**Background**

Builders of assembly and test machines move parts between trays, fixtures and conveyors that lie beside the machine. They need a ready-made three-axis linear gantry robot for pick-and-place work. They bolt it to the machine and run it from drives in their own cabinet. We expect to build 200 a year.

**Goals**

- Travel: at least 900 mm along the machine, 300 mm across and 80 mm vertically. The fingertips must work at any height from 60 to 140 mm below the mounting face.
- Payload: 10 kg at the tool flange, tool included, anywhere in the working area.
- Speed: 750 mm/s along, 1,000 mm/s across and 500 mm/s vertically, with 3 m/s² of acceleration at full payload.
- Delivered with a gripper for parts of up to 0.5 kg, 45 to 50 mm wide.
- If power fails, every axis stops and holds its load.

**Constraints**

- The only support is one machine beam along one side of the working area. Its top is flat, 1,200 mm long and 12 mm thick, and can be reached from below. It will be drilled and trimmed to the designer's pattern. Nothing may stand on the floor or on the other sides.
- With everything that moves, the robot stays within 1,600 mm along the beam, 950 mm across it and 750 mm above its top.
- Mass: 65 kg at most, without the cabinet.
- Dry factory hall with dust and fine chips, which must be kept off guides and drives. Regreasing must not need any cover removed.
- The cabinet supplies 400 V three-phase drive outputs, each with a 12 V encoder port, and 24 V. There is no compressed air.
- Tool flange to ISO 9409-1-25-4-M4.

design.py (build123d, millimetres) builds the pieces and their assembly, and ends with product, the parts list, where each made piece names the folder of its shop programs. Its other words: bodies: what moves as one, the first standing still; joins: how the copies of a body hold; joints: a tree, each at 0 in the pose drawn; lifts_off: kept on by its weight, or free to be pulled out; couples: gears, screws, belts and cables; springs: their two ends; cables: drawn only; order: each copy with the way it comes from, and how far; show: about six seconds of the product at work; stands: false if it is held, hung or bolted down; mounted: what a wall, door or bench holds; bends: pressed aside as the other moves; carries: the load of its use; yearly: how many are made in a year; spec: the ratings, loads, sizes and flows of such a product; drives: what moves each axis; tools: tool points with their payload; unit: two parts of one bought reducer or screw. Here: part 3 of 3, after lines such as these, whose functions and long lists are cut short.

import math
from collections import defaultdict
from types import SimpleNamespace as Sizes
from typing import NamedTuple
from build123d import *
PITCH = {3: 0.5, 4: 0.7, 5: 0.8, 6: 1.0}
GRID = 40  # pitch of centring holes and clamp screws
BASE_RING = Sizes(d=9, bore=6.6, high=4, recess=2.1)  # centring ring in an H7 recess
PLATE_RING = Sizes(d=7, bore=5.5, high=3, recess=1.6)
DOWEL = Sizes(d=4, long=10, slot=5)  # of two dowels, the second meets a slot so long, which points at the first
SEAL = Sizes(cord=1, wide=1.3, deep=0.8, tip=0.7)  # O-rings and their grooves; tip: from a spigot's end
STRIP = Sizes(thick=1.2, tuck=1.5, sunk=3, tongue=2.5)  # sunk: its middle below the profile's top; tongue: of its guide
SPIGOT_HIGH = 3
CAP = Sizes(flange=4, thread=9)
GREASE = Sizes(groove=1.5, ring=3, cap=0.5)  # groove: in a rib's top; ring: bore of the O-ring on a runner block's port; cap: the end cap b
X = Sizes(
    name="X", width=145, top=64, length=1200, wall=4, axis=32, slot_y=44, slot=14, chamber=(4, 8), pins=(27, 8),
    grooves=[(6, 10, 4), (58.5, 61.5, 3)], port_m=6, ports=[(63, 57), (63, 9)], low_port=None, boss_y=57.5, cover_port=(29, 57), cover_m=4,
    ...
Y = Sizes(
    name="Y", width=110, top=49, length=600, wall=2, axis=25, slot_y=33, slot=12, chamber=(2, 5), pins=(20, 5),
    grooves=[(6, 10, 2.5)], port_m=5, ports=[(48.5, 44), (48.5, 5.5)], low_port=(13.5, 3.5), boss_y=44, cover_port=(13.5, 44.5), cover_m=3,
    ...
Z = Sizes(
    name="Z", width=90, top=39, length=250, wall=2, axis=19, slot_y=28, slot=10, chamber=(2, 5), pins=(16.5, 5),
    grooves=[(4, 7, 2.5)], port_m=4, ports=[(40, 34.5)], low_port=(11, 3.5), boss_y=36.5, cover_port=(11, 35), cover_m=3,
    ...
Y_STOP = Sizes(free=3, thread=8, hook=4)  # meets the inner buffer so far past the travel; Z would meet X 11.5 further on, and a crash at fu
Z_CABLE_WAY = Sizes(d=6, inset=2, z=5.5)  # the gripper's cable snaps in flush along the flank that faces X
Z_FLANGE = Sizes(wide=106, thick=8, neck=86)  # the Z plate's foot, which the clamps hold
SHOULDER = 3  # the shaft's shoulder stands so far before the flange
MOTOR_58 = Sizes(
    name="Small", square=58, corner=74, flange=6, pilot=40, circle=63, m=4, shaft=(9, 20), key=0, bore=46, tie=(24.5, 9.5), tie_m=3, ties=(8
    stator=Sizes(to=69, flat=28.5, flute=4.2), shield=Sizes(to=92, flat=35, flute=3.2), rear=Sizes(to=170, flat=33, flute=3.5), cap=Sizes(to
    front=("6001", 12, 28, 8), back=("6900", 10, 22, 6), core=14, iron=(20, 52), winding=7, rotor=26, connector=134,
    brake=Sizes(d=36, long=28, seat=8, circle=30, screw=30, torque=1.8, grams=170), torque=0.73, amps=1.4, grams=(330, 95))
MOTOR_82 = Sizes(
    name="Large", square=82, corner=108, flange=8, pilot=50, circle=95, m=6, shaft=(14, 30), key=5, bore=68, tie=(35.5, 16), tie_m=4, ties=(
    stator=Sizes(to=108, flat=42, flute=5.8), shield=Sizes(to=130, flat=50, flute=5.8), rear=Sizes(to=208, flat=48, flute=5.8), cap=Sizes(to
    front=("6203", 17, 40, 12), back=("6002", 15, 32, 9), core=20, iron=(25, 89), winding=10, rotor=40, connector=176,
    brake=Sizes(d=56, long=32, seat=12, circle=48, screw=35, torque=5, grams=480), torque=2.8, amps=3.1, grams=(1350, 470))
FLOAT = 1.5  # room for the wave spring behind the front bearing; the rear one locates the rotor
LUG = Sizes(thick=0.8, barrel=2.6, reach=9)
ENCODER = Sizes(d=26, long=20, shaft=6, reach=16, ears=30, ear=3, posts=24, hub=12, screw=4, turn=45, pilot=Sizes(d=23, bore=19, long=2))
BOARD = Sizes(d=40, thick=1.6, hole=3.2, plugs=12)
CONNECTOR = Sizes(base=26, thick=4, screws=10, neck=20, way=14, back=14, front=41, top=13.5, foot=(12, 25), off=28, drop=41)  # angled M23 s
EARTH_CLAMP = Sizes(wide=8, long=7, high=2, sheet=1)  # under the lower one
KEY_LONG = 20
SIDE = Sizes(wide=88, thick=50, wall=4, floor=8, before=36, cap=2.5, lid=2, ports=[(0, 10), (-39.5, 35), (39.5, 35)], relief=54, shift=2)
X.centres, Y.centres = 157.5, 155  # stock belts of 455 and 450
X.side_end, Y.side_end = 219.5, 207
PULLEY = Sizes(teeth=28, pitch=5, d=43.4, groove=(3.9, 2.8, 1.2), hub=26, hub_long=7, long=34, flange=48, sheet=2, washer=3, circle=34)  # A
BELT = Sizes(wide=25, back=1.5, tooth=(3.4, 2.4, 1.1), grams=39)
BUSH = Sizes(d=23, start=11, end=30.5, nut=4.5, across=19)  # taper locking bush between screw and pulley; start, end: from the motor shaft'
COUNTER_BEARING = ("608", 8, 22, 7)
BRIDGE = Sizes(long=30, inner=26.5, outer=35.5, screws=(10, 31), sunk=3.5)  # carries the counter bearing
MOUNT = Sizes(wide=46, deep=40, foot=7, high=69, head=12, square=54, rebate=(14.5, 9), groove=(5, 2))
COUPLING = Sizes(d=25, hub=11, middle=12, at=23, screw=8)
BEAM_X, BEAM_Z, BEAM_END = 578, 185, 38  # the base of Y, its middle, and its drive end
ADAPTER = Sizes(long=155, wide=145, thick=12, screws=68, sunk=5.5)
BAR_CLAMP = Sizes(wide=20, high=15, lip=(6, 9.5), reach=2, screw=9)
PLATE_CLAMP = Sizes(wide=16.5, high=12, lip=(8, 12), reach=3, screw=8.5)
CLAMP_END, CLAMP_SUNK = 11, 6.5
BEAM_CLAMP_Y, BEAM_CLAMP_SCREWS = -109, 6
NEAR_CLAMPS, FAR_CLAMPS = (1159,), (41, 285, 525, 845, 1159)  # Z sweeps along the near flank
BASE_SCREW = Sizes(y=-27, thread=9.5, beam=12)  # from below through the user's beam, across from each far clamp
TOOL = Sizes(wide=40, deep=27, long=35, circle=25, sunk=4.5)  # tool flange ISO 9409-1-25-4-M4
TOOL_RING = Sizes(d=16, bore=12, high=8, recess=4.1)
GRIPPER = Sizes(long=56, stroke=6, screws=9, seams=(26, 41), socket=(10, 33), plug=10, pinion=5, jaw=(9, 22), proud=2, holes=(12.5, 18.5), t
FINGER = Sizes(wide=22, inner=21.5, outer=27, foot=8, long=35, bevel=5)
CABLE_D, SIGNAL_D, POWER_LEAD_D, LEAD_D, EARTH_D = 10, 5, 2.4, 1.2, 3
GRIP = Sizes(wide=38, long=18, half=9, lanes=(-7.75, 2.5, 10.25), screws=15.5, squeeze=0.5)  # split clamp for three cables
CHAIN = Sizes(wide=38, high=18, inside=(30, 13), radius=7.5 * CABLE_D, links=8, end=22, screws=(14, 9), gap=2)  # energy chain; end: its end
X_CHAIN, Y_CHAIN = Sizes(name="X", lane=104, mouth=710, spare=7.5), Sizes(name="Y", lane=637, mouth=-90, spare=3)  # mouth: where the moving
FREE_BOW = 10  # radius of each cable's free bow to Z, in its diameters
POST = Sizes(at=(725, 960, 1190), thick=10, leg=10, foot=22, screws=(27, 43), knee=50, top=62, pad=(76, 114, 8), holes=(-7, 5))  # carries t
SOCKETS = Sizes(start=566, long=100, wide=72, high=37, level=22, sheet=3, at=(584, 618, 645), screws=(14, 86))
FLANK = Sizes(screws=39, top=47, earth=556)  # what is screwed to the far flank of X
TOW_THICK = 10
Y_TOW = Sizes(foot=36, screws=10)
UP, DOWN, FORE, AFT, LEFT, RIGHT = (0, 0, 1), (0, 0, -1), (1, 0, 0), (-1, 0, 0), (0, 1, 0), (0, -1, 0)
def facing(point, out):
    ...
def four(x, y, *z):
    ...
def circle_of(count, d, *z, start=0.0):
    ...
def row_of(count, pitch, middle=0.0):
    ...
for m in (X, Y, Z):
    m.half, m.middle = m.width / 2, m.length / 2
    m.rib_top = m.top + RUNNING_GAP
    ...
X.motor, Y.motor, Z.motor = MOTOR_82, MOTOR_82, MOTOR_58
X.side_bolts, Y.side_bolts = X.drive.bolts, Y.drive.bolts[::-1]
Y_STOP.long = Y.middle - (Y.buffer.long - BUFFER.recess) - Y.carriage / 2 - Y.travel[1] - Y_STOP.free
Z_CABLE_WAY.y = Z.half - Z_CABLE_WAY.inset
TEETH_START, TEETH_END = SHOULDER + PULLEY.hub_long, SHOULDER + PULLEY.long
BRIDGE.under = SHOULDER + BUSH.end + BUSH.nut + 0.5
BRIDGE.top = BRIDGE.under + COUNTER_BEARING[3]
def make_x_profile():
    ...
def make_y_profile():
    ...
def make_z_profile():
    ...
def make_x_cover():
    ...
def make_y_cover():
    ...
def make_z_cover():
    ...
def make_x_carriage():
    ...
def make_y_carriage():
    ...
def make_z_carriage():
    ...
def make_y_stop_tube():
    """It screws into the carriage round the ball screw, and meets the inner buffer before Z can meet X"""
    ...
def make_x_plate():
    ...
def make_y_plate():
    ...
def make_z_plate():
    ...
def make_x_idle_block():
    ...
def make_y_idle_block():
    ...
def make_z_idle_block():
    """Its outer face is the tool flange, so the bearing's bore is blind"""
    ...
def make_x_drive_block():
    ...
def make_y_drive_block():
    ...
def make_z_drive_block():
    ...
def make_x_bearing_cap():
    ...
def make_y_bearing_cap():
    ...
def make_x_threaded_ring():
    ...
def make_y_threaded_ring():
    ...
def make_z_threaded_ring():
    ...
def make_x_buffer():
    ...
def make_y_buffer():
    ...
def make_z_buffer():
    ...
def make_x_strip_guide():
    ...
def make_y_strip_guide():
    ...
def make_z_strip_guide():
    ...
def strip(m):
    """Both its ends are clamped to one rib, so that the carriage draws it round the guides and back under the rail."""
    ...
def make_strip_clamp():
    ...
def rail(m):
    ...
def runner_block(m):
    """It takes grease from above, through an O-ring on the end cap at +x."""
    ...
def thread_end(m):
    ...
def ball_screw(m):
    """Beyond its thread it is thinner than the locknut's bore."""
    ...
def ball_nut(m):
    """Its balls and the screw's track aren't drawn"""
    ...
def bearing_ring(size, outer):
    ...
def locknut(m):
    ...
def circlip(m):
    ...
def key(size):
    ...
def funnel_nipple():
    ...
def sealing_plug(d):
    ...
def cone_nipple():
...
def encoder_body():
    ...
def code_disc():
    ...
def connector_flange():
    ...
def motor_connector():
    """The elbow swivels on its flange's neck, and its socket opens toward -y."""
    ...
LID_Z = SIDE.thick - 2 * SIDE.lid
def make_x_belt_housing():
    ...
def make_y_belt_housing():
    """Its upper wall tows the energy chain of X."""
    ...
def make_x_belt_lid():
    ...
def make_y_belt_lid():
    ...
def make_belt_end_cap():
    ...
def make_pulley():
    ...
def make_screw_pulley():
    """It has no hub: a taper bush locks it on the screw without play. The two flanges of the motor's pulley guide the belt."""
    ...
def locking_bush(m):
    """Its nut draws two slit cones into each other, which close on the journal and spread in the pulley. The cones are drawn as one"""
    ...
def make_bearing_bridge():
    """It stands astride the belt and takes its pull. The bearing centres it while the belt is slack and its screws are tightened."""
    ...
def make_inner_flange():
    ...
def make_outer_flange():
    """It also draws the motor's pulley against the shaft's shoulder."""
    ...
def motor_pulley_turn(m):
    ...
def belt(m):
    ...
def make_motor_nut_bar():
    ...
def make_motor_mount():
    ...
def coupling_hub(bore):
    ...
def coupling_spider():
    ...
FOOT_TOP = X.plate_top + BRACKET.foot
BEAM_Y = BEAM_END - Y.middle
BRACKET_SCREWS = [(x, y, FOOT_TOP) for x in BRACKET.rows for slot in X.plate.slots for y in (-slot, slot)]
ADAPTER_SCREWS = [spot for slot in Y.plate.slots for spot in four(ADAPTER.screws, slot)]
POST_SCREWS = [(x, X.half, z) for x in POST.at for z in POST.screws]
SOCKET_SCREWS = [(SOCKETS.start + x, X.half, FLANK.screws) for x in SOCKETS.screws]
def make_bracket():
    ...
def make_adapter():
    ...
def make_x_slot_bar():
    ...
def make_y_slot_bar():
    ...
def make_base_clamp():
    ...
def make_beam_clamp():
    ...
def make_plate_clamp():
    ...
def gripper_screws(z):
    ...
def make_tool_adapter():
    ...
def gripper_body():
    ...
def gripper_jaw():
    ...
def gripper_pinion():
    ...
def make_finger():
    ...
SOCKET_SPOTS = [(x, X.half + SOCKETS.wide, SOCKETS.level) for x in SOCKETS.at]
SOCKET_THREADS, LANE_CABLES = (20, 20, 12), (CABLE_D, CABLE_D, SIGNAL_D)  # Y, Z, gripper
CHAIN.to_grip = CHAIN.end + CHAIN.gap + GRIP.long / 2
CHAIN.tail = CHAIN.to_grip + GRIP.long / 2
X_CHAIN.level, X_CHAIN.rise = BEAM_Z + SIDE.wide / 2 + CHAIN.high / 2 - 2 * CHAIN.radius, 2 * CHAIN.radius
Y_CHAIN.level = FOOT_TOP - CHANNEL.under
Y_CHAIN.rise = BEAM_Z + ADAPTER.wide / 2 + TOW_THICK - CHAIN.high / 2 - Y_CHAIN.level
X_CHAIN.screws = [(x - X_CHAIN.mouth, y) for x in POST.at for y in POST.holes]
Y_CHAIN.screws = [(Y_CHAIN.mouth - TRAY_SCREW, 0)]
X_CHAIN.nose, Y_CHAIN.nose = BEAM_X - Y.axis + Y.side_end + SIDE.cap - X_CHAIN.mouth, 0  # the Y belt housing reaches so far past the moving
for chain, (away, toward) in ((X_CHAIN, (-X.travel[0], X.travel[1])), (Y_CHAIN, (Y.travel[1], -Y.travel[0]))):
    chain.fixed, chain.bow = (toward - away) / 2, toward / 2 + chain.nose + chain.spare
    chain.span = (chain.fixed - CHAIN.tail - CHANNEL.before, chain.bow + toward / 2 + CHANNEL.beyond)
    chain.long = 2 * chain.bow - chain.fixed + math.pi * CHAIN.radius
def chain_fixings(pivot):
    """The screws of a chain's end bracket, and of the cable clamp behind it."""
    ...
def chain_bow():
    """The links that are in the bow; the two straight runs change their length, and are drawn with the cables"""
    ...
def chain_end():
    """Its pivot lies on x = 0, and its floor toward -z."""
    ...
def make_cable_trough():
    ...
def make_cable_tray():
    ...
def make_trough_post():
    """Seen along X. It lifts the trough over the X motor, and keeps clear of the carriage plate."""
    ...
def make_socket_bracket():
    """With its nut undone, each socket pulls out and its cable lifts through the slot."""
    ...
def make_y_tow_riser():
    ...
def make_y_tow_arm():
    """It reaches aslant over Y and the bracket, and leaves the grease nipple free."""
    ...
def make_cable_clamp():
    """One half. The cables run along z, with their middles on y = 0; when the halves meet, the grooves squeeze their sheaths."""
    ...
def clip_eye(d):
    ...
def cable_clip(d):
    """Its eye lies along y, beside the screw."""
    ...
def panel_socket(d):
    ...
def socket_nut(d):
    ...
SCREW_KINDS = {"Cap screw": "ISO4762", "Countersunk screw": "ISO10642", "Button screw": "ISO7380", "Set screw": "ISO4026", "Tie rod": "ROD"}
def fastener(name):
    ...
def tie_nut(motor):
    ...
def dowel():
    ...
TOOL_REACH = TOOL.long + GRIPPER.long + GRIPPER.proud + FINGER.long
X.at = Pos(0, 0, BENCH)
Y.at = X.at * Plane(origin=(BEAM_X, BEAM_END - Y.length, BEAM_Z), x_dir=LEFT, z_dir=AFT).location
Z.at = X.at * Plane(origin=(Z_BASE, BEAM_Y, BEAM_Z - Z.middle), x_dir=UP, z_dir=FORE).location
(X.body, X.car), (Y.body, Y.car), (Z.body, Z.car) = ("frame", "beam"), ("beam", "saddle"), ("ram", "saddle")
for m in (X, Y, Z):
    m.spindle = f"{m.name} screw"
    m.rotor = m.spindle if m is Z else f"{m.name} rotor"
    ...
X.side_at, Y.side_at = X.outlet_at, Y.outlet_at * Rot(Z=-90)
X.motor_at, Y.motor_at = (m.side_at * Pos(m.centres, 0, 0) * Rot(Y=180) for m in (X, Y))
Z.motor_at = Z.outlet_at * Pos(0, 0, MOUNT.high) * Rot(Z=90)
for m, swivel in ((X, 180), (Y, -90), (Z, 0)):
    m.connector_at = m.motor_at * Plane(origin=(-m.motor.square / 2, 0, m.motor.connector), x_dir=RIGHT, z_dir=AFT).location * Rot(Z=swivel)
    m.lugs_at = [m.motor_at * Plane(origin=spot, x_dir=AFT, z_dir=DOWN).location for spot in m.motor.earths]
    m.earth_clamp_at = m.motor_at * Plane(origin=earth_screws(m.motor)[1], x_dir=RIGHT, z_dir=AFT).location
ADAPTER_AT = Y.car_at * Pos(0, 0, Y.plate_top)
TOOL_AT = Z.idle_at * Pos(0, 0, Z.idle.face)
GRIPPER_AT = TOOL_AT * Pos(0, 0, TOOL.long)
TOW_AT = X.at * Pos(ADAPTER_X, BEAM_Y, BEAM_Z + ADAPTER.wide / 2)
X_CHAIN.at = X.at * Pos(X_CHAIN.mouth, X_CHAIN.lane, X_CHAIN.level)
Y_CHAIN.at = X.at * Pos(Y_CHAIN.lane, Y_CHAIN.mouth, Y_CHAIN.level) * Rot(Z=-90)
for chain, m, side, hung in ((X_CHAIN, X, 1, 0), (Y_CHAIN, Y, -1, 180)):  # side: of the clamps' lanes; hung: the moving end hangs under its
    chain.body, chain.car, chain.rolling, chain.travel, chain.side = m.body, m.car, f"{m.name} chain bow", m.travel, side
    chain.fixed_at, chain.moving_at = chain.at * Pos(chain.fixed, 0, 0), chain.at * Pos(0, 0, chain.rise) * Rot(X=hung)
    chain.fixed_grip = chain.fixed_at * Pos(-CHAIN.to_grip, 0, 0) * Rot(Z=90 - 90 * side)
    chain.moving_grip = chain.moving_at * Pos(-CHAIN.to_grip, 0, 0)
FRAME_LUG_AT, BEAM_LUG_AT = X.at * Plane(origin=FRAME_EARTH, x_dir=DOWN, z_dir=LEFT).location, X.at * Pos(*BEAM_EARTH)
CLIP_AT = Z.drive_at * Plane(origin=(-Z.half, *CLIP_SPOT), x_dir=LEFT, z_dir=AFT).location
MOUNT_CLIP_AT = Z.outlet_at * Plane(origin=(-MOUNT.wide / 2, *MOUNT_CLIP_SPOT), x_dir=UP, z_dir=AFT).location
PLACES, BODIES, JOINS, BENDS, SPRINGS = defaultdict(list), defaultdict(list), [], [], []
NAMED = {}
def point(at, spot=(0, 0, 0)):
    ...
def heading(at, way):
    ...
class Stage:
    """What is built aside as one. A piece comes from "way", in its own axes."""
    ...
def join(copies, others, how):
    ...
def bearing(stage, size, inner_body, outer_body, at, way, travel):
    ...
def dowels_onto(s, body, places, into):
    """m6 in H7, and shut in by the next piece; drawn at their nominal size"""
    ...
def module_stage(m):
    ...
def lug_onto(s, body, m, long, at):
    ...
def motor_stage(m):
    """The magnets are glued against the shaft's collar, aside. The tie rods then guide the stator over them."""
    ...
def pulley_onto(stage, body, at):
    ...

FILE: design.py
def side_drive_onto(s, m):
    n, at, motor, end = m.name, m.side_at, m.motor, m.side_end
    s.put(m.body, f"{n} belt housing", at, UP, SIDE.thick)
    s.screws(m.body, "Countersunk", m.drive.m, 16, at, four(*m.side_bolts, SIDE.floor), travel=60)
    s.put(m.body, "Motor nut bar", [at * Pos(m.centres, y, SIDE.floor) for y in (-motor.bolt, motor.bolt)], FORE, 110)
    s.take(motor_stage(m)[0], at, DOWN, 45)
    s.screws(m.body, "Cap", motor.m, 22, m.motor_at, four(motor.bolt, motor.bolt, motor.flange), travel=motor.cap.to + 25)
    driven_at, driver_at = m.outlet_at * Pos(0, 0, SHOULDER), at * Pos(m.centres, 0, SHOULDER) * Rot(Z=180 + motor_pulley_turn(m))
    screw, bush = [f"{n} ball screw-1"], s.put(m.spindle, f"{n} locking bush", driven_at, UP, SIDE.thick)
    NAMED[f"{n} pulleys"] = [*s.put(m.spindle, "Screw pulley", driven_at, UP, SIDE.thick), pulley_onto(s, m.rotor, driver_at)]
    join(bush, [*screw, NAMED[f"{n} pulleys"][0]], "clamp")
    s.put(m.body, f"{n} belt", at * Pos(0, 0, (TEETH_START + TEETH_END - BELT.wide) / 2), UP, 40)
    s.put(m.rotor, "Outer flange", driver_at * Pos(0, 0, PULLEY.long), UP, 25)
    s.screws(m.rotor, "Cap", 4, 16, driver_at, [(0, 0, PULLEY.long + PULLEY.washer)])
    join(bearing(s, COUNTER_BEARING, m.spindle, m.body, at * Pos(0, 0, BRIDGE.under), UP, 20)[:1], screw, "press")
    s.put(m.body, "Bearing bridge", at, UP, SIDE.thick)
    s.screws(m.body, "Cap", 3, 40, at, four(*BRIDGE.screws, BRIDGE.top - BRIDGE.sunk))
    s.put(m.body, f"{n} belt lid", at * Pos(0, 0, LID_Z), AFT, end + SIDE.before + 10)
    for x, across, out in ((-SIDE.before, RIGHT, AFT), (end, LEFT, FORE)):
        cap_at = at * Plane(origin=(x, 0, 0), x_dir=across, z_dir=out).location
        s.put(m.body, "Belt end cap", cap_at, UP, 10)
        s.screws(m.body, "Countersunk", 3, 8, cap_at, [(y, z, SIDE.cap) for y, z in SIDE.ports])


def hub_onto(stage, piece, at, shaft):
    join(stage.put(Z.spindle, piece, at, UP, 30), shaft, "clamp")
    stage.screws(Z.spindle, "Cap", 3, 10, at, [(COUPLING.screw, 3, COUPLING.hub / 2)], LEFT)


def inline_drive_onto(s):
    at, c = Z.outlet_at, COUPLING
    hub_onto(s, "Screw hub", at * Pos(0, 0, c.at), ["Z ball screw-1"])
    s.put(Z.spindle, "Coupling spider", at * Pos(0, 0, c.at + c.hub), UP, 20)
    s.put(Z.body, "Motor mount", at, UP, 60)
    s.screws(Z.body, "Cap", Z.drive.m, 14, at, four(*Z.drive.bolts, MOUNT.foot), travel=MOUNT.high + 10)
    motor, shaft = motor_stage(Z)
    hub_onto(motor, "Motor hub", at * Pos(0, 0, c.at + 2 * c.hub + c.middle) * Rot(Z=90) * Rot(X=180), shaft)
    s.take(motor, at, UP, 45)
    for x, y in four(MOTOR_58.bolt, MOTOR_58.bolt):
        s.hook(Z.body, f"Cap screw M{MOTOR_58.m}x16", Z.motor_at * Pos(x, y, MOTOR_58.flange), (0, 0, 18), (x, y, 0))


def clamps_onto(s, body, piece, c, places, screws, long):
    for at in places:
        s.hook(body, piece, at, (0, c.reach + 1, 0), (0, 0, 80))
    return [name for at in places for name in s.screws(body, "Cap", 6, long, at, [(x, c.screw, c.high - CLAMP_SUNK) for x in row_of(screws, GRID)])]


def chain_end_onto(s, body, at, grip_at, short, long):
    """The end bracket, and the clamp that takes the cables' pull behind it."""
    s.put(body, "Chain end", at, UP, 20)
    s.screws(body, "Button", 3, short, at, [(x, y, -CHAIN.inside[1] / 2) for x, y in chain_fixings(0)[:2]])
    lying = Plane(origin=(-GRIP.long / 2, 0, 0), x_dir=LEFT, z_dir=FORE).location
    s.put(body, "Cable clamp", grip_at * lying, LEFT, 30)
    s.put(body, "Cable clamp", grip_at * Rot(Y=180) * lying, RIGHT, 20)
    s.screws(body, "Cap", 3, long, grip_at, [(0, side * GRIP.screws, GRIP.half) for side in (-1, 1)])


def channel_onto(s, chain, piece, short, long):
    s.put(chain.body, piece, chain.at, UP, 10)
    s.screws(chain.body, "Countersunk", 3, 8, chain.at, [(x, y, -CHAIN.high / 2) for x, y in chain.screws])
    chain_end_onto(s, chain.body, chain.fixed_at, chain.fixed_grip, short, long)


def chain_onto(s, chain):
    s.put(chain.rolling, f"{chain.name} energy chain", chain.at * Plane(origin=(chain.bow, 0, CHAIN.radius), x_dir=RIGHT, z_dir=AFT).location, LEFT, 40)


def gripper_onto(s):
    g, pin = GRIPPER, Pos(TOOL.circle / 2, 0, -DOWEL.long / 2)
    s.put("ram", f"Centring ring {TOOL_RING.d}", TOOL_AT, UP, 10)
    dowels_onto(s, "ram", TOOL_AT * pin, ["Z idle block-1"])
    adapter = s.put("ram", "Tool adapter", TOOL_AT, UP, 10)
    s.screws("ram", "Cap", 4, 40, TOOL_AT, circle_of(4, TOOL.circle, TOOL.long - TOOL.sunk, start=45))
    s.put("ram", "Centring ring 7", GRIPPER_AT, UP, 10)
    dowels_onto(s, "ram", GRIPPER_AT * pin, adapter)
    s.unit([("ram", "Gripper"), ("pinion", "Gripper pinion"), ("left jaw", "Gripper jaw"), ("right jaw", "Gripper jaw", GRIPPER_AT * Rot(Z=180))], GRIPPER_AT, UP, 10)
    s.screws("ram", "Cap", 3, 60, GRIPPER_AT, gripper_screws(g.long - 4))
    for body, turn in (("left jaw", 0), ("right jaw", 180)):
        at = GRIPPER_AT * Rot(Z=turn) * Pos(0, 0, g.long + g.proud)
        s.put(body, "Finger", at, UP, 10)
        s.screws(body, "Cap", 3, 14, at, [(x, 0, FINGER.foot) for x in g.holes])


def posts_onto(s, row):
    s.put("frame", "Trough post", [X.at * Plane.YZ.offset(x - POST.thick / 2).location for x in row], FORE, 20)
    s.screws("frame", "Cap", 4, 14, X.at, [(x, y + POST.leg, z) for x, y, z in POST_SCREWS if x in row], LEFT)


def cable_ways_onto(s):
    posts_onto(s, POST.at[:-1])
    channel_onto(s, X_CHAIN, "Cable trough", 6, 22)
    s.put("frame", "Socket bracket", X.at, LEFT, 20)
    s.screws("frame", "Button", 4, 8, X.at, [(x, y + SOCKETS.sheet, z) for x, y, z in SOCKET_SCREWS], LEFT)
    lug_onto(s, "frame", 4, 5, FRAME_LUG_AT)
    for spot, d in zip(SOCKET_SPOTS, SOCKET_THREADS):
        at = X.at * facing(spot, LEFT)
        s.put("frame", f"Panel socket {d}", at, UP, 20)
        s.put("frame", f"Socket nut {d}", at * Pos(0, 0, -SOCKETS.sheet - 3), DOWN, 20)
    channel_onto(s, Y_CHAIN, "Cable tray", 10, 25)
    lug_onto(s, "beam", 4, 8, BEAM_LUG_AT)


def robot():
    s = module_stage(X)
    rings = s.put("frame", "Centring ring 9", [X.car_at * Pos(x, 0, 0) for x in (X.centring[0], X.centring[-1])], DOWN, 10)
    join(rings, ["X profile-1"], "press")  # they are driven in, and then locate X on the user's beam; drawn at their nominal size
    base = [X.at * Pos(x, 0, 0) * Rot(Z=turn) * Pos(0, X.half, 0) for turn, row in ((0, FAR_CLAMPS), (180, NEAR_CLAMPS)) for x in row]
    NAMED["in the user's beam"] = [*clamps_onto(s, "frame", "Base clamp", BAR_CLAMP, base, 2, 20),
                                   *s.screws("frame", "Cap", 6, 20, X.at, [(x, BASE_SCREW.y, -BASE_SCREW.beam) for x in FAR_CLAMPS], DOWN)]
    s.put("beam", "Bracket", X.at, UP, 20)
    s.screws("beam", "Cap", 6, 22, X.at, BRACKET_SCREWS)
    posts_onto(s, POST.at[-1:])  # the motor hides this one's screws
    side_drive_onto(s, X)
    cable_ways_onto(s)
    s.put("beam", "Centring ring 9", [Y.car_at * Pos(x, 0, 0) for x in Y.centring], UP, 10)
    beam = module_stage(Y)
    side_drive_onto(beam, Y)
    s.take(beam, Y.at, UP, 20)
    clamps_onto(s, "beam", "Beam clamp", BAR_CLAMP, [Y.car_at * Pos(BEAM_CLAMP_Y - BEAM_Y, 0, 0) * Rot(Z=turn) * Pos(0, Y.half, 0) for turn in (0, 180)], BEAM_CLAMP_SCREWS, 20)
    chain_end_onto(s, "beam", X_CHAIN.moving_at, X_CHAIN.moving_grip, 6, 22)
    chain_onto(s, X_CHAIN)
    chain_onto(s, Y_CHAIN)
    s.put("saddle", "Adapter", ADAPTER_AT, UP, 10)
    s.screws("saddle", "Cap", 5, 14, ADAPTER_AT, [(x, y, ADAPTER.thick - ADAPTER.sunk) for x, y in ADAPTER_SCREWS])
    s.put("saddle", "Y tow riser", TOW_AT, UP, 10)
    arm = Stage("tow arm")
    arm.put("saddle", "Y tow arm", TOW_AT * Pos(0, 0, TOW_THICK))
    chain_end_onto(arm, "saddle", Y_CHAIN.moving_at, Y_CHAIN.moving_grip, 10, 25)
    s.take(arm, TOW_AT, UP, 40)
    s.screws("saddle", "Cap", 5, 30, TOW_AT, [(0, side * Y_TOW.screws, 2 * TOW_THICK) for side in (-1, 1)])
    ram = module_stage(Z)
    inline_drive_onto(ram)
    gripper_onto(ram)
    for piece, at in (("Cable clip", CLIP_AT), ("Motor cable clip", MOUNT_CLIP_AT)):
        ram.put("ram", piece, at, UP, 10)
        ram.screws("ram", "Button", 3, 6, at, [(0, 0, 1.5)])
    s.take(ram, Z.at, DOWN, 20)
    seats = [ADAPTER_AT * Pos(0, y, ADAPTER.thick) * Rot(Z=turn) * Pos(0, Z_FLANGE.wide / 2, 0) for turn in (90, -90) for y in (-GRID, GRID)]
    clamps_onto(s, "saddle", "Plate clamp", PLATE_CLAMP, seats, 2, 16)
    return s.steps


ORDER = robot()


def placed(piece, shape):
    return [at * shape for at in PLACES[piece]]


def screws(piece):
    return placed(piece, fastener(piece))


if __name__ == "__main__":
    assembly = Compound(children=[
        *placed("X strip", strip(X)),  # X strip
        *placed("Y strip", strip(Y)),  # Y strip
        *placed("Z strip", strip(Z)),  # Z strip
        *placed("X profile", make_x_profile()),  # X profile
        *placed("X rail", rail(X)),  # X rail
        *placed("X carriage", make_x_carriage()),  # X carriage
        *placed("O-ring 3", o_ring(GREASE.ring)),  # O-ring 3
        *placed("X runner block", runner_block(X)),  # X runner block
        *placed("Funnel nipple", funnel_nipple()),  # Funnel nipple
        *placed("Dowel", dowel()),  # Dowel
        *placed("X ball screw", ball_screw(X)),  # X ball screw
        *placed("X ball nut", ball_nut(X)),  # X ball nut
        *placed("X threaded ring", make_x_threaded_ring()),  # X threaded ring
        *placed("X cover", make_x_cover()),  # X cover
        *placed("X strip guide", make_x_strip_guide()),  # X strip guide
        *placed("Strip clamp", make_strip_clamp()),  # Strip clamp
        *placed("X drive block", make_x_drive_block()),  # X drive block
        *placed("X buffer", make_x_buffer()),  # X buffer
        *placed("Bearing 7002 inner", bearing_ring(X.fixed, False)),  # Bearing 7002 inner
        *placed("Bearing 7002 outer", bearing_ring(X.fixed, True)),  # Bearing 7002 outer
        *placed("X locknut", locknut(X)),  # X locknut
        *placed("X idle block", make_x_idle_block()),  # X idle block
        *placed("Bearing 6002 inner", bearing_ring(X.floating, False)),  # Bearing 6002 inner
        *placed("Bearing 6002 outer", bearing_ring(X.floating, True)),  # Bearing 6002 outer
        *placed("X circlip", circlip(X)),  # X circlip
        *placed("X bearing cap", make_x_bearing_cap()),  # X bearing cap
        *placed("X plate", make_x_plate()),  # X plate
        *placed("Centring ring 7", centring_ring(PLATE_RING)),  # Centring ring 7
        *placed("Cone nipple", cone_nipple()),  # Cone nipple
        *placed("X sealing plug", sealing_plug(X.plate.plug)),  # X sealing plug
        *placed("X slot bar", make_x_slot_bar()),  # X slot bar
        *placed("Base clamp", make_base_clamp()),  # Base clamp
        *placed("Bracket", make_bracket()),  # Bracket
        *placed("Trough post", make_trough_post()),  # Trough post
        *placed("Cable trough", make_cable_trough()),  # Cable trough
        *placed("Chain end", chain_end()),  # Chain end
        *placed("X energy chain", chain_bow()),  # X energy chain
        *placed("Y energy chain", chain_bow()),  # Y energy chain
        *placed("Socket bracket", make_socket_bracket()),  # Socket bracket
        *placed("Earth lug 4", earth_lug(4)),  # Earth lug 4
        *placed("Panel socket 20", panel_socket(20)),  # Panel socket 20
        *placed("Socket nut 20", socket_nut(20)),  # Socket nut 20
        *placed("Panel socket 12", panel_socket(12)),  # Panel socket 12
        *placed("Socket nut 12", socket_nut(12)),  # Socket nut 12
        *placed("Cable clamp", make_cable_clamp()),  # Cable clamp
        *placed("Cable tray", make_cable_tray()),  # Cable tray
        *placed("Key 5", key(5)),  # Key 5
        *placed("X belt housing", make_x_belt_housing()),  # X belt housing
        *placed("Motor nut bar", make_motor_nut_bar()),  # Motor nut bar
        *placed("Large flange shield", make_large_flange_shield()),  # Large flange shield
        *placed("O-ring 64", o_ring(64)),  # O-ring 64
        *placed("O-ring 66", o_ring(66)),  # O-ring 66
        *placed("Large wave spring", wave_spring(MOTOR_82)),  # Large wave spring
        *placed("Bearing 6203 inner", bearing_ring(MOTOR_82.front, False)),  # Bearing 6203 inner
        *placed("Bearing 6203 outer", bearing_ring(MOTOR_82.front, True)),  # Bearing 6203 outer
        *placed("Large motor shaft", make_large_motor_shaft()),  # Large motor shaft
        *placed("Large stator housing", make_large_stator_housing()),  # Large stator housing
        *placed("Large stator", stator(MOTOR_82)),  # Large stator
        *placed("Large magnet rotor", magnet_rotor(MOTOR_82)),  # Large magnet rotor
        *placed("Large bearing shield", make_large_bearing_shield()),  # Large bearing shield
        *placed("Earth lug 3", earth_lug(3)),  # Earth lug 3
        *placed("Large tie nut", tie_nut(MOTOR_82)),  # Large tie nut
        *placed("Large brake", brake_body(MOTOR_82)),  # Large brake
        *placed("Large brake disc", brake_disc(MOTOR_82)),  # Large brake disc
        *placed("Encoder", encoder_body()),  # Encoder
        *placed("Code disc", code_disc()),  # Code disc
        *placed("Encoder board", make_encoder_board()),  # Encoder board
        *placed("Large rear housing", make_large_rear_housing()),  # Large rear housing
        *placed("Connector flange", connector_flange()),  # Connector flange
        *placed("Motor connector", motor_connector()),  # Motor connector
        *placed("Large encoder cap", make_large_encoder_cap()),  # Large encoder cap
        *placed("Earth clamp", earth_clamp()),  # Earth clamp
        *placed("X locking bush", locking_bush(X)),  # X locking bush
        *placed("Screw pulley", make_screw_pulley()),  # Screw pulley
        *placed("Pulley", make_pulley()),  # Pulley
        *placed("Inner flange", make_inner_flange()),  # Inner flange
        *placed("X belt", belt(X)),  # X belt
        *placed("Outer flange", make_outer_flange()),  # Outer flange
        *placed("Bearing 608 inner", bearing_ring(COUNTER_BEARING, False)),  # Bearing 608 inner
        *placed("Bearing 608 outer", bearing_ring(COUNTER_BEARING, True)),  # Bearing 608 outer
        *placed("Bearing bridge", make_bearing_bridge()),  # Bearing bridge
        *placed("X belt lid", make_x_belt_lid()),  # X belt lid
        *placed("Belt end cap", make_belt_end_cap()),  # Belt end cap
        *placed("Centring ring 9", centring_ring(BASE_RING)),  # Centring ring 9
        *placed("Y profile", make_y_profile()),  # Y profile
        *placed("Y rail", rail(Y)),  # Y rail
        *placed("Y carriage", make_y_carriage()),  # Y carriage
        *placed("Y runner block", runner_block(Y)),  # Y runner block
        *placed("Y ball screw", ball_screw(Y)),  # Y ball screw
        *placed("Y ball nut", ball_nut(Y)),  # Y ball nut
        *placed("Y threaded ring", make_y_threaded_ring()),  # Y threaded ring
        *placed("Y stop tube", make_y_stop_tube()),  # Y stop tube
        *placed("Y cover", make_y_cover()),  # Y cover
        *placed("Y strip guide", make_y_strip_guide()),  # Y strip guide
        *placed("Y drive block", make_y_drive_block()),  # Y drive block
        *placed("Y buffer", make_y_buffer()),  # Y buffer
        *placed("Bearing 7001 inner", bearing_ring(Y.fixed, False)),  # Bearing 7001 inner
        *placed("Bearing 7001 outer", bearing_ring(Y.fixed, True)),  # Bearing 7001 outer
        *placed("Y locknut", locknut(Y)),  # Y locknut
        *placed("Y idle block", make_y_idle_block()),  # Y idle block
        *placed("Bearing 6001 inner", bearing_ring(Y.floating, False)),  # Bearing 6001 inner
        *placed("Bearing 6001 outer", bearing_ring(Y.floating, True)),  # Bearing 6001 outer
        *placed("Y circlip", circlip(Y)),  # Y circlip
        *placed("Y bearing cap", make_y_bearing_cap()),  # Y bearing cap
        *placed("Y plate", make_y_plate()),  # Y plate
        *placed("Y sealing plug", sealing_plug(Y.plate.plug)),  # Y sealing plug
        *placed("Y slot bar", make_y_slot_bar()),  # Y slot bar
        *placed("Y belt housing", make_y_belt_housing()),  # Y belt housing
        *placed("Y locking bush", locking_bush(Y)),  # Y locking bush
        *placed("Y belt", belt(Y)),  # Y belt
        *placed("Y belt lid", make_y_belt_lid()),  # Y belt lid
        *placed("Beam clamp", make_beam_clamp()),  # Beam clamp
        *placed("Adapter", make_adapter()),  # Adapter
        *placed("Y tow riser", make_y_tow_riser()),  # Y tow riser
        *placed("Y tow arm", make_y_tow_arm()),  # Y tow arm
        *placed("Z profile", make_z_profile()),  # Z profile
        *placed("Z rail", rail(Z)),  # Z rail
        *placed("Z carriage", make_z_carriage()),  # Z carriage
        *placed("Z runner block", runner_block(Z)),  # Z runner block
        *placed("Z ball screw", ball_screw(Z)),  # Z ball screw
        *placed("Z ball nut", ball_nut(Z)),  # Z ball nut
        *placed("Z threaded ring", make_z_threaded_ring()),  # Z threaded ring
        *placed("Z cover", make_z_cover()),  # Z cover
        *placed("Z strip guide", make_z_strip_guide()),  # Z strip guide
        *placed("Z drive block", make_z_drive_block()),  # Z drive block
        *placed("Z buffer", make_z_buffer()),  # Z buffer
        *placed("Bearing 71900 inner", bearing_ring(Z.fixed, False)),  # Bearing 71900 inner
        *placed("Bearing 71900 outer", bearing_ring(Z.fixed, True)),  # Bearing 71900 outer
        *placed("Z locknut", locknut(Z)),  # Z locknut
        *placed("Bearing 6900 inner", bearing_ring(Z.floating, False)),  # Bearing 6900 inner
        *placed("Bearing 6900 outer", bearing_ring(Z.floating, True)),  # Bearing 6900 outer
        *placed("Z circlip", circlip(Z)),  # Z circlip
        *placed("Z idle block", make_z_idle_block()),  # Z idle block
        *placed("Z plate", make_z_plate()),  # Z plate
        *placed("Screw hub", coupling_hub(Z.screw.journal)),  # Screw hub
        *placed("Coupling spider", coupling_spider()),  # Coupling spider
        *placed("Motor mount", make_motor_mount()),  # Motor mount
        *placed("Small flange shield", make_small_flange_shield()),  # Small flange shield
        *placed("O-ring 42", o_ring(42)),  # O-ring 42
        *placed("O-ring 44", o_ring(44)),  # O-ring 44
        *placed("Small wave spring", wave_spring(MOTOR_58)),  # Small wave spring
        *placed("Small motor shaft", make_small_motor_shaft()),  # Small motor shaft
        *placed("Small stator housing", make_small_stator_housing()),  # Small stator housing
        *placed("Small stator", stator(MOTOR_58)),  # Small stator
        *placed("Small magnet rotor", magnet_rotor(MOTOR_58)),  # Small magnet rotor
        *placed("Small bearing shield", make_small_bearing_shield()),  # Small bearing shield
        *placed("Small tie nut", tie_nut(MOTOR_58)),  # Small tie nut
        *placed("Small brake", brake_body(MOTOR_58)),  # Small brake
        *placed("Small brake disc", brake_disc(MOTOR_58)),  # Small brake disc
        *placed("Small rear housing", make_small_rear_housing()),  # Small rear housing
        *placed("Small encoder cap", make_small_encoder_cap()),  # Small encoder cap
        *placed("Motor hub", coupling_hub(MOTOR_58.shaft[0])),  # Motor hub
        *placed("Centring ring 16", centring_ring(TOOL_RING)),  # Centring ring 16
        *placed("Tool adapter", make_tool_adapter()),  # Tool adapter
        *placed("Gripper", gripper_body()),  # Gripper
        *placed("Gripper pinion", gripper_pinion()),  # Gripper pinion
        *placed("Gripper jaw", gripper_jaw()),  # Gripper jaw
        *placed("Finger", make_finger()),  # Finger
        *placed("Cable clip", cable_clip(SIGNAL_D)),  # Cable clip
        *placed("Motor cable clip", cable_clip(CABLE_D)),  # Motor cable clip
        *placed("Plate clamp", make_plate_clamp()),  # Plate clamp
        *screws("Button screw M3x6"),  # Button screw M3x6
        *screws("Button screw M3x8"),  # Button screw M3x8
        *screws("Button screw M3x10"),  # Button screw M3x10
        *screws("Button screw M4x5"),  # Button screw M4x5
        *screws("Button screw M4x8"),  # Button screw M4x8
        *screws("Button screw M5x10"),  # Button screw M5x10
        *screws("Cap screw M3x6"),  # Cap screw M3x6
        *screws("Cap screw M3x8"),  # Cap screw M3x8
        *screws("Cap screw M3x10"),  # Cap screw M3x10
        *screws("Cap screw M3x14"),  # Cap screw M3x14
        *screws("Cap screw M3x22"),  # Cap screw M3x22
        *screws("Cap screw M3x25"),  # Cap screw M3x25
        *screws("Cap screw M3x30"),  # Cap screw M3x30
        *screws("Cap screw M3x35"),  # Cap screw M3x35
        *screws("Cap screw M3x40"),  # Cap screw M3x40
        *screws("Cap screw M3x60"),  # Cap screw M3x60
        *screws("Cap screw M4x12"),  # Cap screw M4x12
        *screws("Cap screw M4x14"),  # Cap screw M4x14
        *screws("Cap screw M4x16"),  # Cap screw M4x16
        *screws("Cap screw M4x35"),  # Cap screw M4x35
        *screws("Cap screw M4x40"),  # Cap screw M4x40
        *screws("Cap screw M4x50"),  # Cap screw M4x50
        *screws("Cap screw M5x14"),  # Cap screw M5x14
        *screws("Cap screw M5x30"),  # Cap screw M5x30
        *screws("Cap screw M5x40"),  # Cap screw M5x40
        *screws("Cap screw M6x16"),  # Cap screw M6x16
        *screws("Cap screw M6x20"),  # Cap screw M6x20
        *screws("Cap screw M6x22"),  # Cap screw M6x22
        *screws("Cap screw M6x40"),  # Cap screw M6x40
        *screws("Cap screw M6x50"),  # Cap screw M6x50
        *screws("Countersunk screw M3x8"),  # Countersunk screw M3x8
        *screws("Countersunk screw M5x16"),  # Countersunk screw M5x16
        *screws("Set screw M3x3"),  # Set screw M3x3
        *screws("Set screw M3x4"),  # Set screw M3x4
        *screws("Set screw M4x6"),  # Set screw M4x6
        *screws("Set screw M4x8"),  # Set screw M4x8
        *screws("Tie rod M3x85"),  # Tie rod M3x85
        *screws("Tie rod M3x95"),  # Tie rod M3x95
        *screws("Tie rod M4x100"),  # Tie rod M4x100
        *screws("Tie rod M4x120"),  # Tie rod M4x120
    ])

# ---------------------------------------------------------------- Product
SILVER, BLACK, SLATE = "aluminium", "#1b1b1d anodised aluminium", "#55565c anodised aluminium"
EXTRUDED, PLATE_STOCK = "aluminium 6063-T6", "aluminium 6061-T6"


def thread(male, d, pitch, start, end):
    return {"male": male, "d": d, "pitch": pitch, "from": list(start), "to": list(end)}


def tapped_holes(shape):
    return [thread(False, row.d, row.pitch, at, Vector(at) - Vector(row.out) * row.depth) for row in shape.holes if row.pitch for at in row.at]


def made(name, material, finish, **more):
    return name, {"folder": name.lower().replace(" ", "_"), "material": material, "finish": finish, **more}


def bought(name, what, grams=None, finish="steel", material="steel", **more):
    return name, {"bought": what, "finish": finish, "material": material, **({"grams": grams} if grams else {}), **more}


def screw_piece(name):
    """Short cap screws from M4 up are plated, the others black."""
    kind, _, size = name.rpartition(" M")
    d, long = map(int, size.split("x"))
    return name, {"bought": f"{SCREW_KINDS[kind]} M{size}", **({"finish": "zinc steel"} if kind == "Cap screw" and d > 3 and long < 30 else {})}


def bearing_pieces(size, angular=False):
    what = f"sealed angular contact ball bearing {size[0]}-2RZ, {size[1]} x {size[2]} x {size[3]}, greased for life, matched and preloaded" if angular else f"sealed deep groove ball bearing {size[0]}-2RS, {size[1]} x {size[2]} x {size[3]}"
    return [bought(f"Bearing {size[0]} {ring}", what) for ring in ("inner", "outer")]

def module_pieces(m):
    n, s, ring = m.name, m.screw, m.ring
    screw_name = f"ball screw {s.d} x {s.lead} with preloaded cylindrical nut, ends machined"
    ring_thread = [thread(False, ring.m, ring.pitch, (-m.carriage / 2, 0, m.axis), (m.nut_start + 0.5, 0, m.axis))]
    if m is Y:
        ring_thread.append(thread(False, ring.m, ring.pitch, (m.carriage / 2, 0, m.axis), (m.carriage / 2 - Y_STOP.thread - 2, 0, m.axis)))
    fixed_thread = [thread(False, ring.m, ring.pitch, (0, 0, m.drive.face + SPIGOT_HIGH), (0, 0, m.fixed_end - 0.5))]
    cap_thread = [thread(False, ring.m, ring.pitch, (0, 0, m.idle.face - CAP.flange), (0, 0, m.idle.face - CAP.flange - CAP.thread - 1))]
    return [
        made(f"{n} profile", EXTRUDED, SILVER), made(f"{n} cover", EXTRUDED, SILVER), made(f"{n} carriage", PLATE_STOCK, SILVER, threads=ring_thread),
        made(f"{n} plate", EXTRUDED, SLATE), made(f"{n} drive block", PLATE_STOCK, BLACK, threads=fixed_thread),
        made(f"{n} idle block", PLATE_STOCK, SLATE if m is Z else BLACK, **({"threads": cap_thread} if m.idle.cap else {})),
        made(f"{n} threaded ring", "free-cutting steel 11SMnPb30", "blackened steel", threads=[thread(True, ring.m, ring.pitch, (0, 0, 0), (0, 0, ring.long))]),
        made(f"{n} buffer", "TPU", "black plastic"), made(f"{n} strip guide", "acetal (POM)", "black plastic"),
        *([made(f"{n} bearing cap", PLATE_STOCK, BLACK, threads=[thread(True, ring.m, ring.pitch, (0, 0, -CAP.flange - CAP.thread), (0, 0, -CAP.flange - 3))]),
           made(f"{n} slot bar", "mild steel S235", "zinc steel"), made(f"{n} belt housing", EXTRUDED, BLACK), made(f"{n} belt lid", "aluminium 5052-H32", BLACK),
           bought(f"{n} sealing plug", f"drive-in sealing plug {m.plate.plug}, serrated shank", None, "blackened steel"),
           bought(f"{n} locking bush", f"keyless taper clamp bush with one nut, {s.journal} x {BUSH.d}, 30 N m", 60),
           bought(f"{n} belt", f"timing belt {BELT.wide} AT5-{2 * m.centres + PULLEY.teeth * PULLEY.pitch:.0f}", BELT.grams, "black rubber", "rubber")] if m is not Z else []),
        bought(f"{n} strip", f"antistatic polyurethane cover strip {m.slot + 2 * STRIP.tuck:g} x {STRIP.thick}, cut to length", None, "#a9b3ba plastic", "TPU"),
        bought(f"{n} rail", f"ball guide rail, size {m.rail.size}, {m.length} long", m.rail.grams),
        bought(f"{n} runner block", f"preloaded ball runner block, size {m.rail.size}, with top grease port", m.block.grams, threads=tapped_holes(runner_block(m))),
        bought(f"{n} ball screw", screw_name, s.grams, threads=[thread(True, s.seat, m.locknut[2], (0, 0, m.length + m.fixed_end - 1), (0, 0, thread_end(m)))]),
        bought(f"{n} ball nut", screw_name, m.nut.grams),
        bought(f"{n} locknut", f"self-locking slotted shaft nut GUK M{s.seat}x{m.locknut[2]}", threads=[thread(False, s.seat, m.locknut[2], (0, 0, 0), (0, 0, m.locknut[1]))]),
        bought(f"{n} circlip", f"circlip DIN 471 for a shaft of {s.seat}", None, "blackened steel", "spring steel", flexible=True),
        *bearing_pieces(m.fixed, True), *bearing_pieces(m.floating)]


def motor_pieces(motor):
    n, b = motor.name, motor.brake
    kit = f"frameless synchronous servo motor, stator {motor.bore}, 400 V, {motor.torque} N m at {motor.amps} A, with thermistor and earth lead"
    brake = f"spring-applied holding brake 24 V, {b.torque} N m"
    return [
        made(f"{n} flange shield", PLATE_STOCK, BLACK, threads=tapped_holes(flange_shield(motor))), made(f"{n} stator housing", EXTRUDED, BLACK),
        made(f"{n} bearing shield", PLATE_STOCK, BLACK, threads=tapped_holes(bearing_shield(motor))),
        made(f"{n} rear housing", EXTRUDED, BLACK), made(f"{n} encoder cap", PLATE_STOCK, BLACK), made(f"{n} motor shaft", "steel C45", "steel"),
        bought(f"{n} stator", kit, motor.grams[0], "copper"), bought(f"{n} magnet rotor", kit, motor.grams[1]),
        bought(f"{n} brake", brake, b.grams, threads=tapped_holes(brake_body(motor))), bought(f"{n} brake disc", brake, b.grams // 10),
        bought(f"{n} wave spring", f"wave spring washer for a bearing of {motor.front[2]}, free height 3, fitted {FLOAT}", None, "blackened steel", "spring steel", flexible=True),
        bought(f"{n} tie nut", f"slotted round nut DIN 546 M{motor.tie_m}", None, "blackened steel", threads=[thread(False, motor.tie_m, PITCH[motor.tie_m], (0, 0, 0), (0, 0, motor.nut[1]))]),
        *bearing_pieces(motor.front), *bearing_pieces(motor.back)]


ENCODER_NAME = "absolute multiturn encoder kit, 5 V, 20 bit"
GRIPPER_NAME = "electric parallel gripper, size 40, 24 V, servo motor with rack and pinion, 6 mm and 70 N a jaw"
CONNECTOR_NAME = "angled, swivelling M23 hybrid flange socket with its seals, 630 V 15 A, keyed, crimp contacts, leading earth pin"
COUPLING_NAME = "backlash-free elastomer jaw coupling 25 x 34, 5 N m, clamp hubs"
PIECES = dict([
    *[entry for m in (X, Y, Z) for entry in module_pieces(m)], *motor_pieces(MOTOR_58), *motor_pieces(MOTOR_82),
    made("Strip clamp", "acetal (POM)", "black plastic"), made("Encoder board", "FR4", "green plastic"),
    made("Belt end cap", "aluminium 5052-H32", BLACK), made("Motor nut bar", "mild steel S235", "zinc steel"),
    made("Pulley", PLATE_STOCK, SILVER), made("Screw pulley", PLATE_STOCK, SILVER), made("Bearing bridge", PLATE_STOCK, SILVER), *bearing_pieces(COUNTER_BEARING),
    made("Y stop tube", PLATE_STOCK, SILVER, threads=[thread(True, Y.ring.m, Y.ring.pitch, (0, 0, -Y_STOP.thread), (0, 0, -3))]),
    made("Inner flange", "galvanised steel DX51D", "zinc steel"), made("Outer flange", "galvanised steel DX51D", "zinc steel"),
    made("Motor mount", PLATE_STOCK, BLACK), made("Bracket", EXTRUDED, SLATE), made("Adapter", PLATE_STOCK, SLATE),
    made("Base clamp", EXTRUDED, SLATE), made("Beam clamp", EXTRUDED, SLATE), made("Plate clamp", EXTRUDED, SLATE),
    made("Tool adapter", PLATE_STOCK, SILVER), made("Finger", PLATE_STOCK, SILVER),
    *[made(name, "galvanised steel DX51D", "zinc steel") for name in ("Cable trough", "Socket bracket", "Cable tray")],
    *[made(name, "aluminium 5052-H32", BLACK) for name in ("Trough post", "Y tow riser", "Y tow arm")],
    made("Cable clamp", "acetal (POM)", "black plastic"),
    *[bought(f"{chain.name} energy chain", f"energy chain {CHAIN.wide} x {CHAIN.high}, radius {CHAIN.radius:g}, {round(chain.long, -1):g} long", round(0.35 * chain.long), "black plastic", "PA6") for chain in (X_CHAIN, Y_CHAIN)],
    bought("Chain end", f"end bracket for an energy chain {CHAIN.wide} x {CHAIN.high}", 6, "black plastic", "PA6"),
    bought("Encoder", ENCODER_NAME, 35, "grey plastic", "aluminium", threads=tapped_holes(encoder_body())), bought("Code disc", ENCODER_NAME, 5, threads=tapped_holes(code_disc())),
    bought("Connector flange", CONNECTOR_NAME, 25, BLACK, "zinc"), bought("Motor connector", CONNECTOR_NAME, 95, BLACK, "zinc"),
    *[bought(name, COUPLING_NAME, 14, SILVER, "aluminium", threads=tapped_holes(coupling_hub(Z.screw.journal))) for name in ("Screw hub", "Motor hub")],
    bought("Coupling spider", COUPLING_NAME, 4, "red plastic", "TPU"),
    bought("Gripper", GRIPPER_NAME, 280, "#c9cacc paint", "aluminium"), bought("Gripper pinion", GRIPPER_NAME, 1), bought("Gripper jaw", GRIPPER_NAME, 10, threads=tapped_holes(gripper_jaw())),
    bought(f"Key {MOTOR_82.key}", f"parallel key DIN 6885 A {MOTOR_82.key} x {MOTOR_82.key} x {KEY_LONG}"),
    *[bought(f"Centring ring {ring.d}", f"hardened centring ring {ring.d} x {ring.high}") for ring in (PLATE_RING, BASE_RING, TOOL_RING)],
    bought("Funnel nipple", "drive-in funnel grease nipple 3, serrated shank", None, "zinc steel"),
    bought("Cone nipple", "cone grease nipple M6", None, "zinc steel", threads=[thread(True, 6, 1, (0, 0, 0), (0, 0, -5))]),
    *[bought(f"Earth lug {m}", f"crimp ring terminal DIN 46234 for M{m}", None, "nickel", "copper") for m in (3, 4)],
    bought("Earth clamp", "earth saddle clamp for M3", None, "blackened steel"),
    *[bought(name, f"cable clip {d}", 1, "black plastic", "PA6") for name, d in (("Cable clip", SIGNAL_D), ("Motor cable clip", CABLE_D))],
    *[(name, {"bought": f"ORING {name.split()[1]}x{SEAL.cord}", "material": "rubber NBR"}) for name in PLACES if name.startswith("O-ring")],
    *[entry for d, what, grams, pitch in ((20, "M23 hybrid panel socket, 630 V 15 A, keyed", 60, 1.5), (12, "M12 panel socket, 4 poles, 4 A, keyed", 15, 1)) for entry in (
        bought(f"Panel socket {d}", what, grams, "nickel", "zinc", threads=[thread(True, d, pitch, (0, 0, 0), (0, 0, -10))]),
        bought(f"Socket nut {d}", f"thin locknut M{d}x{pitch}", None, "nickel", "brass", threads=[thread(False, d, pitch, (0, 0, 0), (0, 0, 3))]))],
    ("Dowel", {"bought": f"ISO2338 {DOWEL.d}x{DOWEL.long}"}),
    *[screw_piece(name) for name in PLACES if name.rpartition(" M")[0] in SCREW_KINDS]])


def via(body, at, spot, way):
    return [body, point(at, spot), heading(at, way)]


def cable(d, *through, finish="black rubber"):
    return {"d": d, "finish": finish, "through": list(through)}


def into_connector(m):
    """The cable's own plug isn't drawn"""
    return [via(m.body, m.connector_at, (0, far - CONNECTOR.drop, CONNECTOR.off), LEFT) for far in (-2, 6)]


def along_chain(chain, y):
    r, turns = CHAIN.radius, [math.radians(a) for a in range(0, 181, 45)]
    return [via(chain.body, chain.at, (chain.fixed, y, 0), FORE), *[via(chain.rolling, chain.at, (chain.bow + r * math.sin(a), y, r - r * math.cos(a)), (math.cos(a), 0, math.sin(a))) for a in turns],
            via(chain.car, chain.at, (0, y, chain.rise), AFT)]


def straight_runs(chain):
    """The links outside the bow, as two strands side by side"""
    ways = [along_chain(chain, side * (CHAIN.wide - CHAIN.high) / 2) for side in (-1, 1)]
    return [cable(CHAIN.high, *run, finish="black plastic") for way in ways for run in (way[:2], way[-2:])]


def through_chain(chain, lane):
    y = chain.side * GRIP.lanes[lane]
    return [via(chain.body, chain.at, (chain.fixed - CHAIN.tail, y, 0), FORE), *along_chain(chain, y), via(chain.car, chain.at, (-CHAIN.tail, y, chain.rise), AFT)]


def onto_beam(lane):
    """From its socket up into the chain of X, and from that round the corner behind the bracket."""
    (x, y, z), across, bend = SOCKET_SPOTS[lane], X_CHAIN.lane + GRIP.lanes[lane], 3 * CABLE_D
    start, turn = X_CHAIN.mouth - CHAIN.tail, bend + GRIP.lanes[lane] - GRIP.lanes[0]
    rising = via("frame", X.at, (x + max(0, start - x - bend) / 4, across, (z + X_CHAIN.level) / 2), (max(0, start - x - bend) / (2 * bend), 0, 1))
    return [*[via("frame", X.at, (x, y - far, z), RIGHT) for far in (2, 11)], rising, *through_chain(X_CHAIN, lane),
            via("beam", X.at, (start - turn, across - turn, X_CHAIN.level + X_CHAIN.rise), RIGHT)]


def onto_saddle(lane):
    bend, y = FREE_BOW * LANE_CABLES[lane], Y_CHAIN.side * GRIP.lanes[lane]
    rise = via("saddle", Y_CHAIN.at, (-CHAIN.tail - bend, y, Y_CHAIN.rise + bend), UP)
    bow = via("saddle", Y_CHAIN.at, (-CHAIN.tail, y, Y_CHAIN.rise + 2 * bend), FORE)  # takes up the travel of Z
    return [*onto_beam(lane), *through_chain(Y_CHAIN, lane), rise, bow]


def clipped(at, d, sense):
    x, z = clip_eye(d)
    return [via("ram", at, (x, sense * y, z), (0, sense, 0)) for y in (-4, 4)]


def down_the_ram():
    """From its clip into the way along Z, and under the idle block to the back of the gripper."""
    y, z, (x, level), back = (Z_CABLE_WAY.d - SIGNAL_D) / 2 - Z_CABLE_WAY.y, Z_CABLE_WAY.z, GRIPPER.socket, TOOL.deep / 2 + GRIPPER.plug
    return [via("ram", Z.at, (Z.length - 50, -Z.half - SIGNAL_D, z), AFT), *[via("ram", Z.at, (along, y, z), AFT) for along in (Z.length - 90, -Z.idle.long)],
            via("ram", TOOL_AT, (x + 23, back - 5, 24), (-0.3, 0.8, 0.5)), via("ram", GRIPPER_AT, (x + 6, back + 16, level - 17), UP), via("ram", GRIPPER_AT, (x, back, level), RIGHT)]


def into_lug(body, at):
    return via(body, at, (LUG.reach, 0, LUG.barrel / 2), AFT)


def motor_leads(m):
    """From the connector to winding, brake, board and earth lug, from the stator to its lug, and from encoder and thermistor to the board."""
    motor, body, at = m.motor, m.body, m.motor_at
    wall, level, board = -motor.square / 2, motor.connector, motor.brake_end + ENCODER.posts + BOARD.thick
    rim, plug, winding = BOARD.d / 2 + 1.5, BOARD.plugs, motor.iron[1] + motor.winding
    contacts, (thermistor_hole, *phase_holes, earth_hole) = wall - CONNECTOR.back - 4, motor.lead_holes

    def cores(count, middle, *points):
        """Side by side; their way as (x, z, direction)."""
        return [[via(body, at, (x, y, z), way) for x, z, way in points] for y in row_of(count, LEAD_D, middle)]

    def through_shield(y, z, hole, end):
        return [*[via(body, at, (x, y, level + z), FORE) for x in (contacts, wall)], *[via(body, at, (*hole, low), DOWN) for low in (level - 11, end)]]

    phases = [through_shield(y, -2.5, hole, winding) for y, hole in zip(row_of(3, POWER_LEAD_D), phase_holes)]
    earth = [*through_shield(2 * POWER_LEAD_D, -1.5, earth_hole, motor.back_start), into_lug(body, m.lugs_at[0])]
    stator_earth = [via(body, at, (-12, motor.earths[1][1], winding), UP), into_lug(body, m.lugs_at[1])]
    brake = cores(2, -5, (contacts, level, FORE), (-motor.brake.d / 2 - 3, level, FORE), (2.5 - motor.brake.d / 2, motor.brake_end, DOWN))
    data = cores(4, -LEAD_D, (contacts, level + 2, FORE), (-rim - 4, level + 2, FORE), (-rim, level + 6, UP), (-rim, board + 8, UP), (-plug, board + 8, DOWN), (-plug, board, DOWN))
    encoder = cores(6, 0, (ENCODER.d / 2, board - 14, FORE), (rim, board - 6, UP), (rim, board + 8, UP), (plug, board + 8, DOWN), (plug, board, DOWN))
    over_board = cores(2, 2 * LEAD_D, (-plug, board, UP), (-plug, board + 8, UP), (-rim, board + 8, DOWN), (-rim, level + 11, DOWN))
    to_thermistor = cores(2, thermistor_hole[1], (thermistor_hole[0], motor.brake_end + 2, DOWN), (thermistor_hole[0], winding, DOWN))
    thermistor = [first + second for first, second in zip(over_board, to_thermistor)]
    return [*[cable(POWER_LEAD_D, *way) for way in phases], *[cable(LEAD_D, *way) for way in (*brake, *data, *encoder, *thermistor)],
            *[cable(POWER_LEAD_D, *way, finish="green plastic") for way in (earth, stator_earth)]]


# Supply rails. The drives stand in a cabinet of their own. They plug into the connector of the X motor, which stands still, and into the three sockets beside X; no cable is shown
#   400 V three-phase, 3 x 10 A peak, fused in the cabinet: one drive output to each motor. X and Y take 3.1 A (9.3 A peak), Z 1.4 A (4.2 A peak); sockets of 15 A
#     In a motor each phase and earth lead is 1 mm2, insulated for 600 V and sleeved, and has a hole of its own in the bearing shield
#   24 V, 5 A, from the cabinet's power supply: each drive's brake output to its brake (0.7 A on X and Y, 0.4 A on Z), and the gripper (0.2 A, 2 A peak)
#   12 V, 0.25 A, from each drive's encoder port: the encoder board, which makes 5 V for the encoder and reads the winding's thermistor
#   Earth: from each connector and each stator to lugs on the bearing shield, from the sockets to a lug on X, and from the Y motor to one on the bracket
#     Each lug has its own screw. Threads, bores and all joint faces of motors and modules are masked for anodising, so that the pieces meet bare
#   Stop: the stop button and the door switch of the user's guard take torque off all three drives over two channels (STO) and drop the brakes
#     They also cut the gripper's open and close lines; its 24 V stays on, so that the jaws stand still and keep their work
# One hybrid cable for each motor holds its phases, earth, brake pair and encoder pairs; the gripper's cable holds 24 V, 0 V, open and close
CABLES = [
    cable(CABLE_D, *onto_beam(0), via("beam", X.at, (BEAM_X + 64, 15, BEAM_Z - 10), (0.1, -0.5, -0.85)), via("beam", X.at, (BEAM_X + 100, -35, FOOT_TOP + 21), (0.7, -0.7, -0.2)),
          via("beam", X.at, (BEAM_X + 160, -90, FOOT_TOP + 12), (0.95, -0.3, 0)), *into_connector(Y)),
    cable(CABLE_D, *onto_saddle(1), *clipped(MOUNT_CLIP_AT, CABLE_D, -1), via("ram", Z.motor_at, (-44, 20, 3), (-0.45, -0.3, 0.85)), *into_connector(Z)),
    cable(SIGNAL_D, *onto_saddle(2), via("ram", Z.at, (Z.length + 75, -Z.half - 25, 62), (-0.3, 0.6, -0.75)), *clipped(CLIP_AT, SIGNAL_D, 1), *down_the_ram()),
    cable(EARTH_D, via("frame", X.at * facing(SOCKET_SPOTS[0], LEFT), (0, 0, -2), DOWN), via("frame", X.at, (FLANK.earth, X.half + 12, SOCKETS.level - 2), RIGHT), into_lug("frame", FRAME_LUG_AT), finish="green plastic"),
    cable(EARTH_D, via("beam", Y.earth_clamp_at, (0, EARTH_CLAMP.long / 2, EARTH_CLAMP.high), (0, 1, 0.5)), via("beam", Y.earth_clamp_at, (-45, 25, 10), AFT), into_lug("beam", BEAM_LUG_AT), finish="green plastic"),
    *[lead for m in (X, Y, Z) for lead in motor_leads(m)], *straight_runs(X_CHAIN), *straight_runs(Y_CHAIN)]


def hinge(name, on, at):
    return {"name": name, "type": "hinge", "on": on, "moves": name, "at": point(at), "axis": heading(at, UP)}


def slide(name, on, moves, at, axis, travel):
    return {"name": name, "type": "slide", "on": on, "moves": moves, "at": point(at), "axis": list(axis), "range": list(travel)}


def thrust(m, torque, efficiency):
    return round(2 * math.pi * torque * efficiency / (m.screw.lead / 1000), -1)


PAYLOAD = 10  # kg: the axes' rating at the tool flange, for whatever tool is screwed to it and its work
GRIP_FORCE, GRIP_PAYLOAD = 70, 0.5  # N a jaw, and kg in this gripper's fingers: friction 0.15 holds 21 N, twice its weight at 1 g of lift
RACK_RATIO = math.pi * GRIPPER.pinion / 360
product = {
    "name": "Three-axis cantilever handling robot",
    "yearly": 200,
    "pieces": PIECES,
    "bodies": dict(BODIES),
    "joins": JOINS,
    "joints": [
        slide("X", "frame", "beam", X.car_at * Pos(0, 0, X.axis), FORE, X.travel),
        slide("Y", "beam", "saddle", Y.car_at * Pos(0, 0, Y.axis), LEFT, Y.travel),
        slide("Z", "saddle", "ram", Z.car_at * Pos(0, 0, Z.axis), UP, Z.travel),
        *[hinge(m.spindle, m.body, m.drive_at) for m in (X, Y, Z)],
        *[hinge(m.rotor, m.body, m.side_at * Pos(m.centres, 0, 0)) for m in (X, Y)],
        slide("grip", "ram", "left jaw", GRIPPER_AT * Pos(0, 0, GRIPPER.long), RIGHT, (0, GRIPPER.stroke)),
        hinge("pinion", "ram", GRIPPER_AT * Pos(0, 0, GRIPPER.long - 9)),
        slide("counter grip", "ram", "right jaw", GRIPPER_AT * Pos(0, 0, GRIPPER.long), LEFT, (0, GRIPPER.stroke)),
        *[{**slide(chain.rolling, chain.body, chain.rolling, chain.at * Pos(chain.bow, 0, 0), way, [end / 2 for end in chain.travel]), "lifts_off": True} for chain, way in ((X_CHAIN, FORE), (Y_CHAIN, LEFT))]],
    "couples": [
        *[{"follows": m.spindle, "drive": m.name, "ratio": hand * 360 / m.screw.lead, "between": [f"{m.name} ball screw-1", f"{m.name} ball nut-1"], "unit": True} for m, hand in ((X, -1), (Y, -1), (Z, 1))],
        *[{"follows": m.rotor, "drive": m.spindle, "between": NAMED[f"{m.name} pulleys"][::-1], "belt": f"{m.name} belt-1"} for m in (X, Y)],
        {"follows": "pinion", "drive": "grip", "ratio": 1 / RACK_RATIO, "between": ["Gripper pinion-1", "Gripper jaw-1"], "unit": True},
        {"follows": "counter grip", "drive": "pinion", "ratio": RACK_RATIO, "between": ["Gripper jaw-2", "Gripper pinion-1"], "unit": True},
        *[{"follows": chain.rolling, "drive": chain.name, "ratio": 0.5, "cable": True} for chain in (X_CHAIN, Y_CHAIN)]],
    "bends": BENDS,
    "springs": SPRINGS,
    "drives": [
        *[{"joint": m.name, "by": NAMED[m.name], "rated": thrust(m, m.motor.torque, efficiency), "peak": thrust(m, 3 * m.motor.torque, efficiency), "speed": speed, "brake": True}
          for m, efficiency, speed in ((X, 0.86, 750), (Y, 0.86, 1000), (Z, 0.9, 500))],
        {"joint": "grip", "by": ["Gripper-1", "Gripper jaw-1"], "rated": 2 * GRIP_FORCE, "peak": 2 * GRIP_FORCE, "speed": 30}],  # it drives both jaws
    "tools": [{"on": "Z idle block-1", "at": point(TOOL_AT), "payload_kg": PAYLOAD}, {"on": "Gripper-1", "at": point(TOOL_AT, (0, 0, TOOL_REACH - 10)), "payload_kg": GRIP_PAYLOAD}],
    "carries": [{"on": ["Z idle block-1"], "newtons": round(9.81 * PAYLOAD)}, {"on": ["Finger-1", "Finger-2"], "newtons": round(9.81 * GRIP_PAYLOAD)}],
    "cables": CABLES,
    "order": ORDER,
    "show": [
        {"move": {"grip": GRIPPER.stroke}, "seconds": 0.4},
        {"move": {"Z": 40}, "seconds": 0.6},
        {"move": {"X": -420, "Y": -200}, "seconds": 1.3},
        {"move": {"Z": 0}, "seconds": 0.5},
        {"move": {"grip": 0}, "seconds": 0.4},
        {"move": {"Z": 40}, "seconds": 0.5},
        {"move": {"X": 400, "Y": 120}, "seconds": 1.6},
        {"move": {"X": 0, "Y": 0}, "seconds": 1.0},
        {"move": {"Z": 0}, "seconds": 0.5}],
    "stands": False,
    "mounted": ["X profile-1", *NAMED["in the user's beam"]],
    "spec": {"grams": 55000, "volts": 400},
}
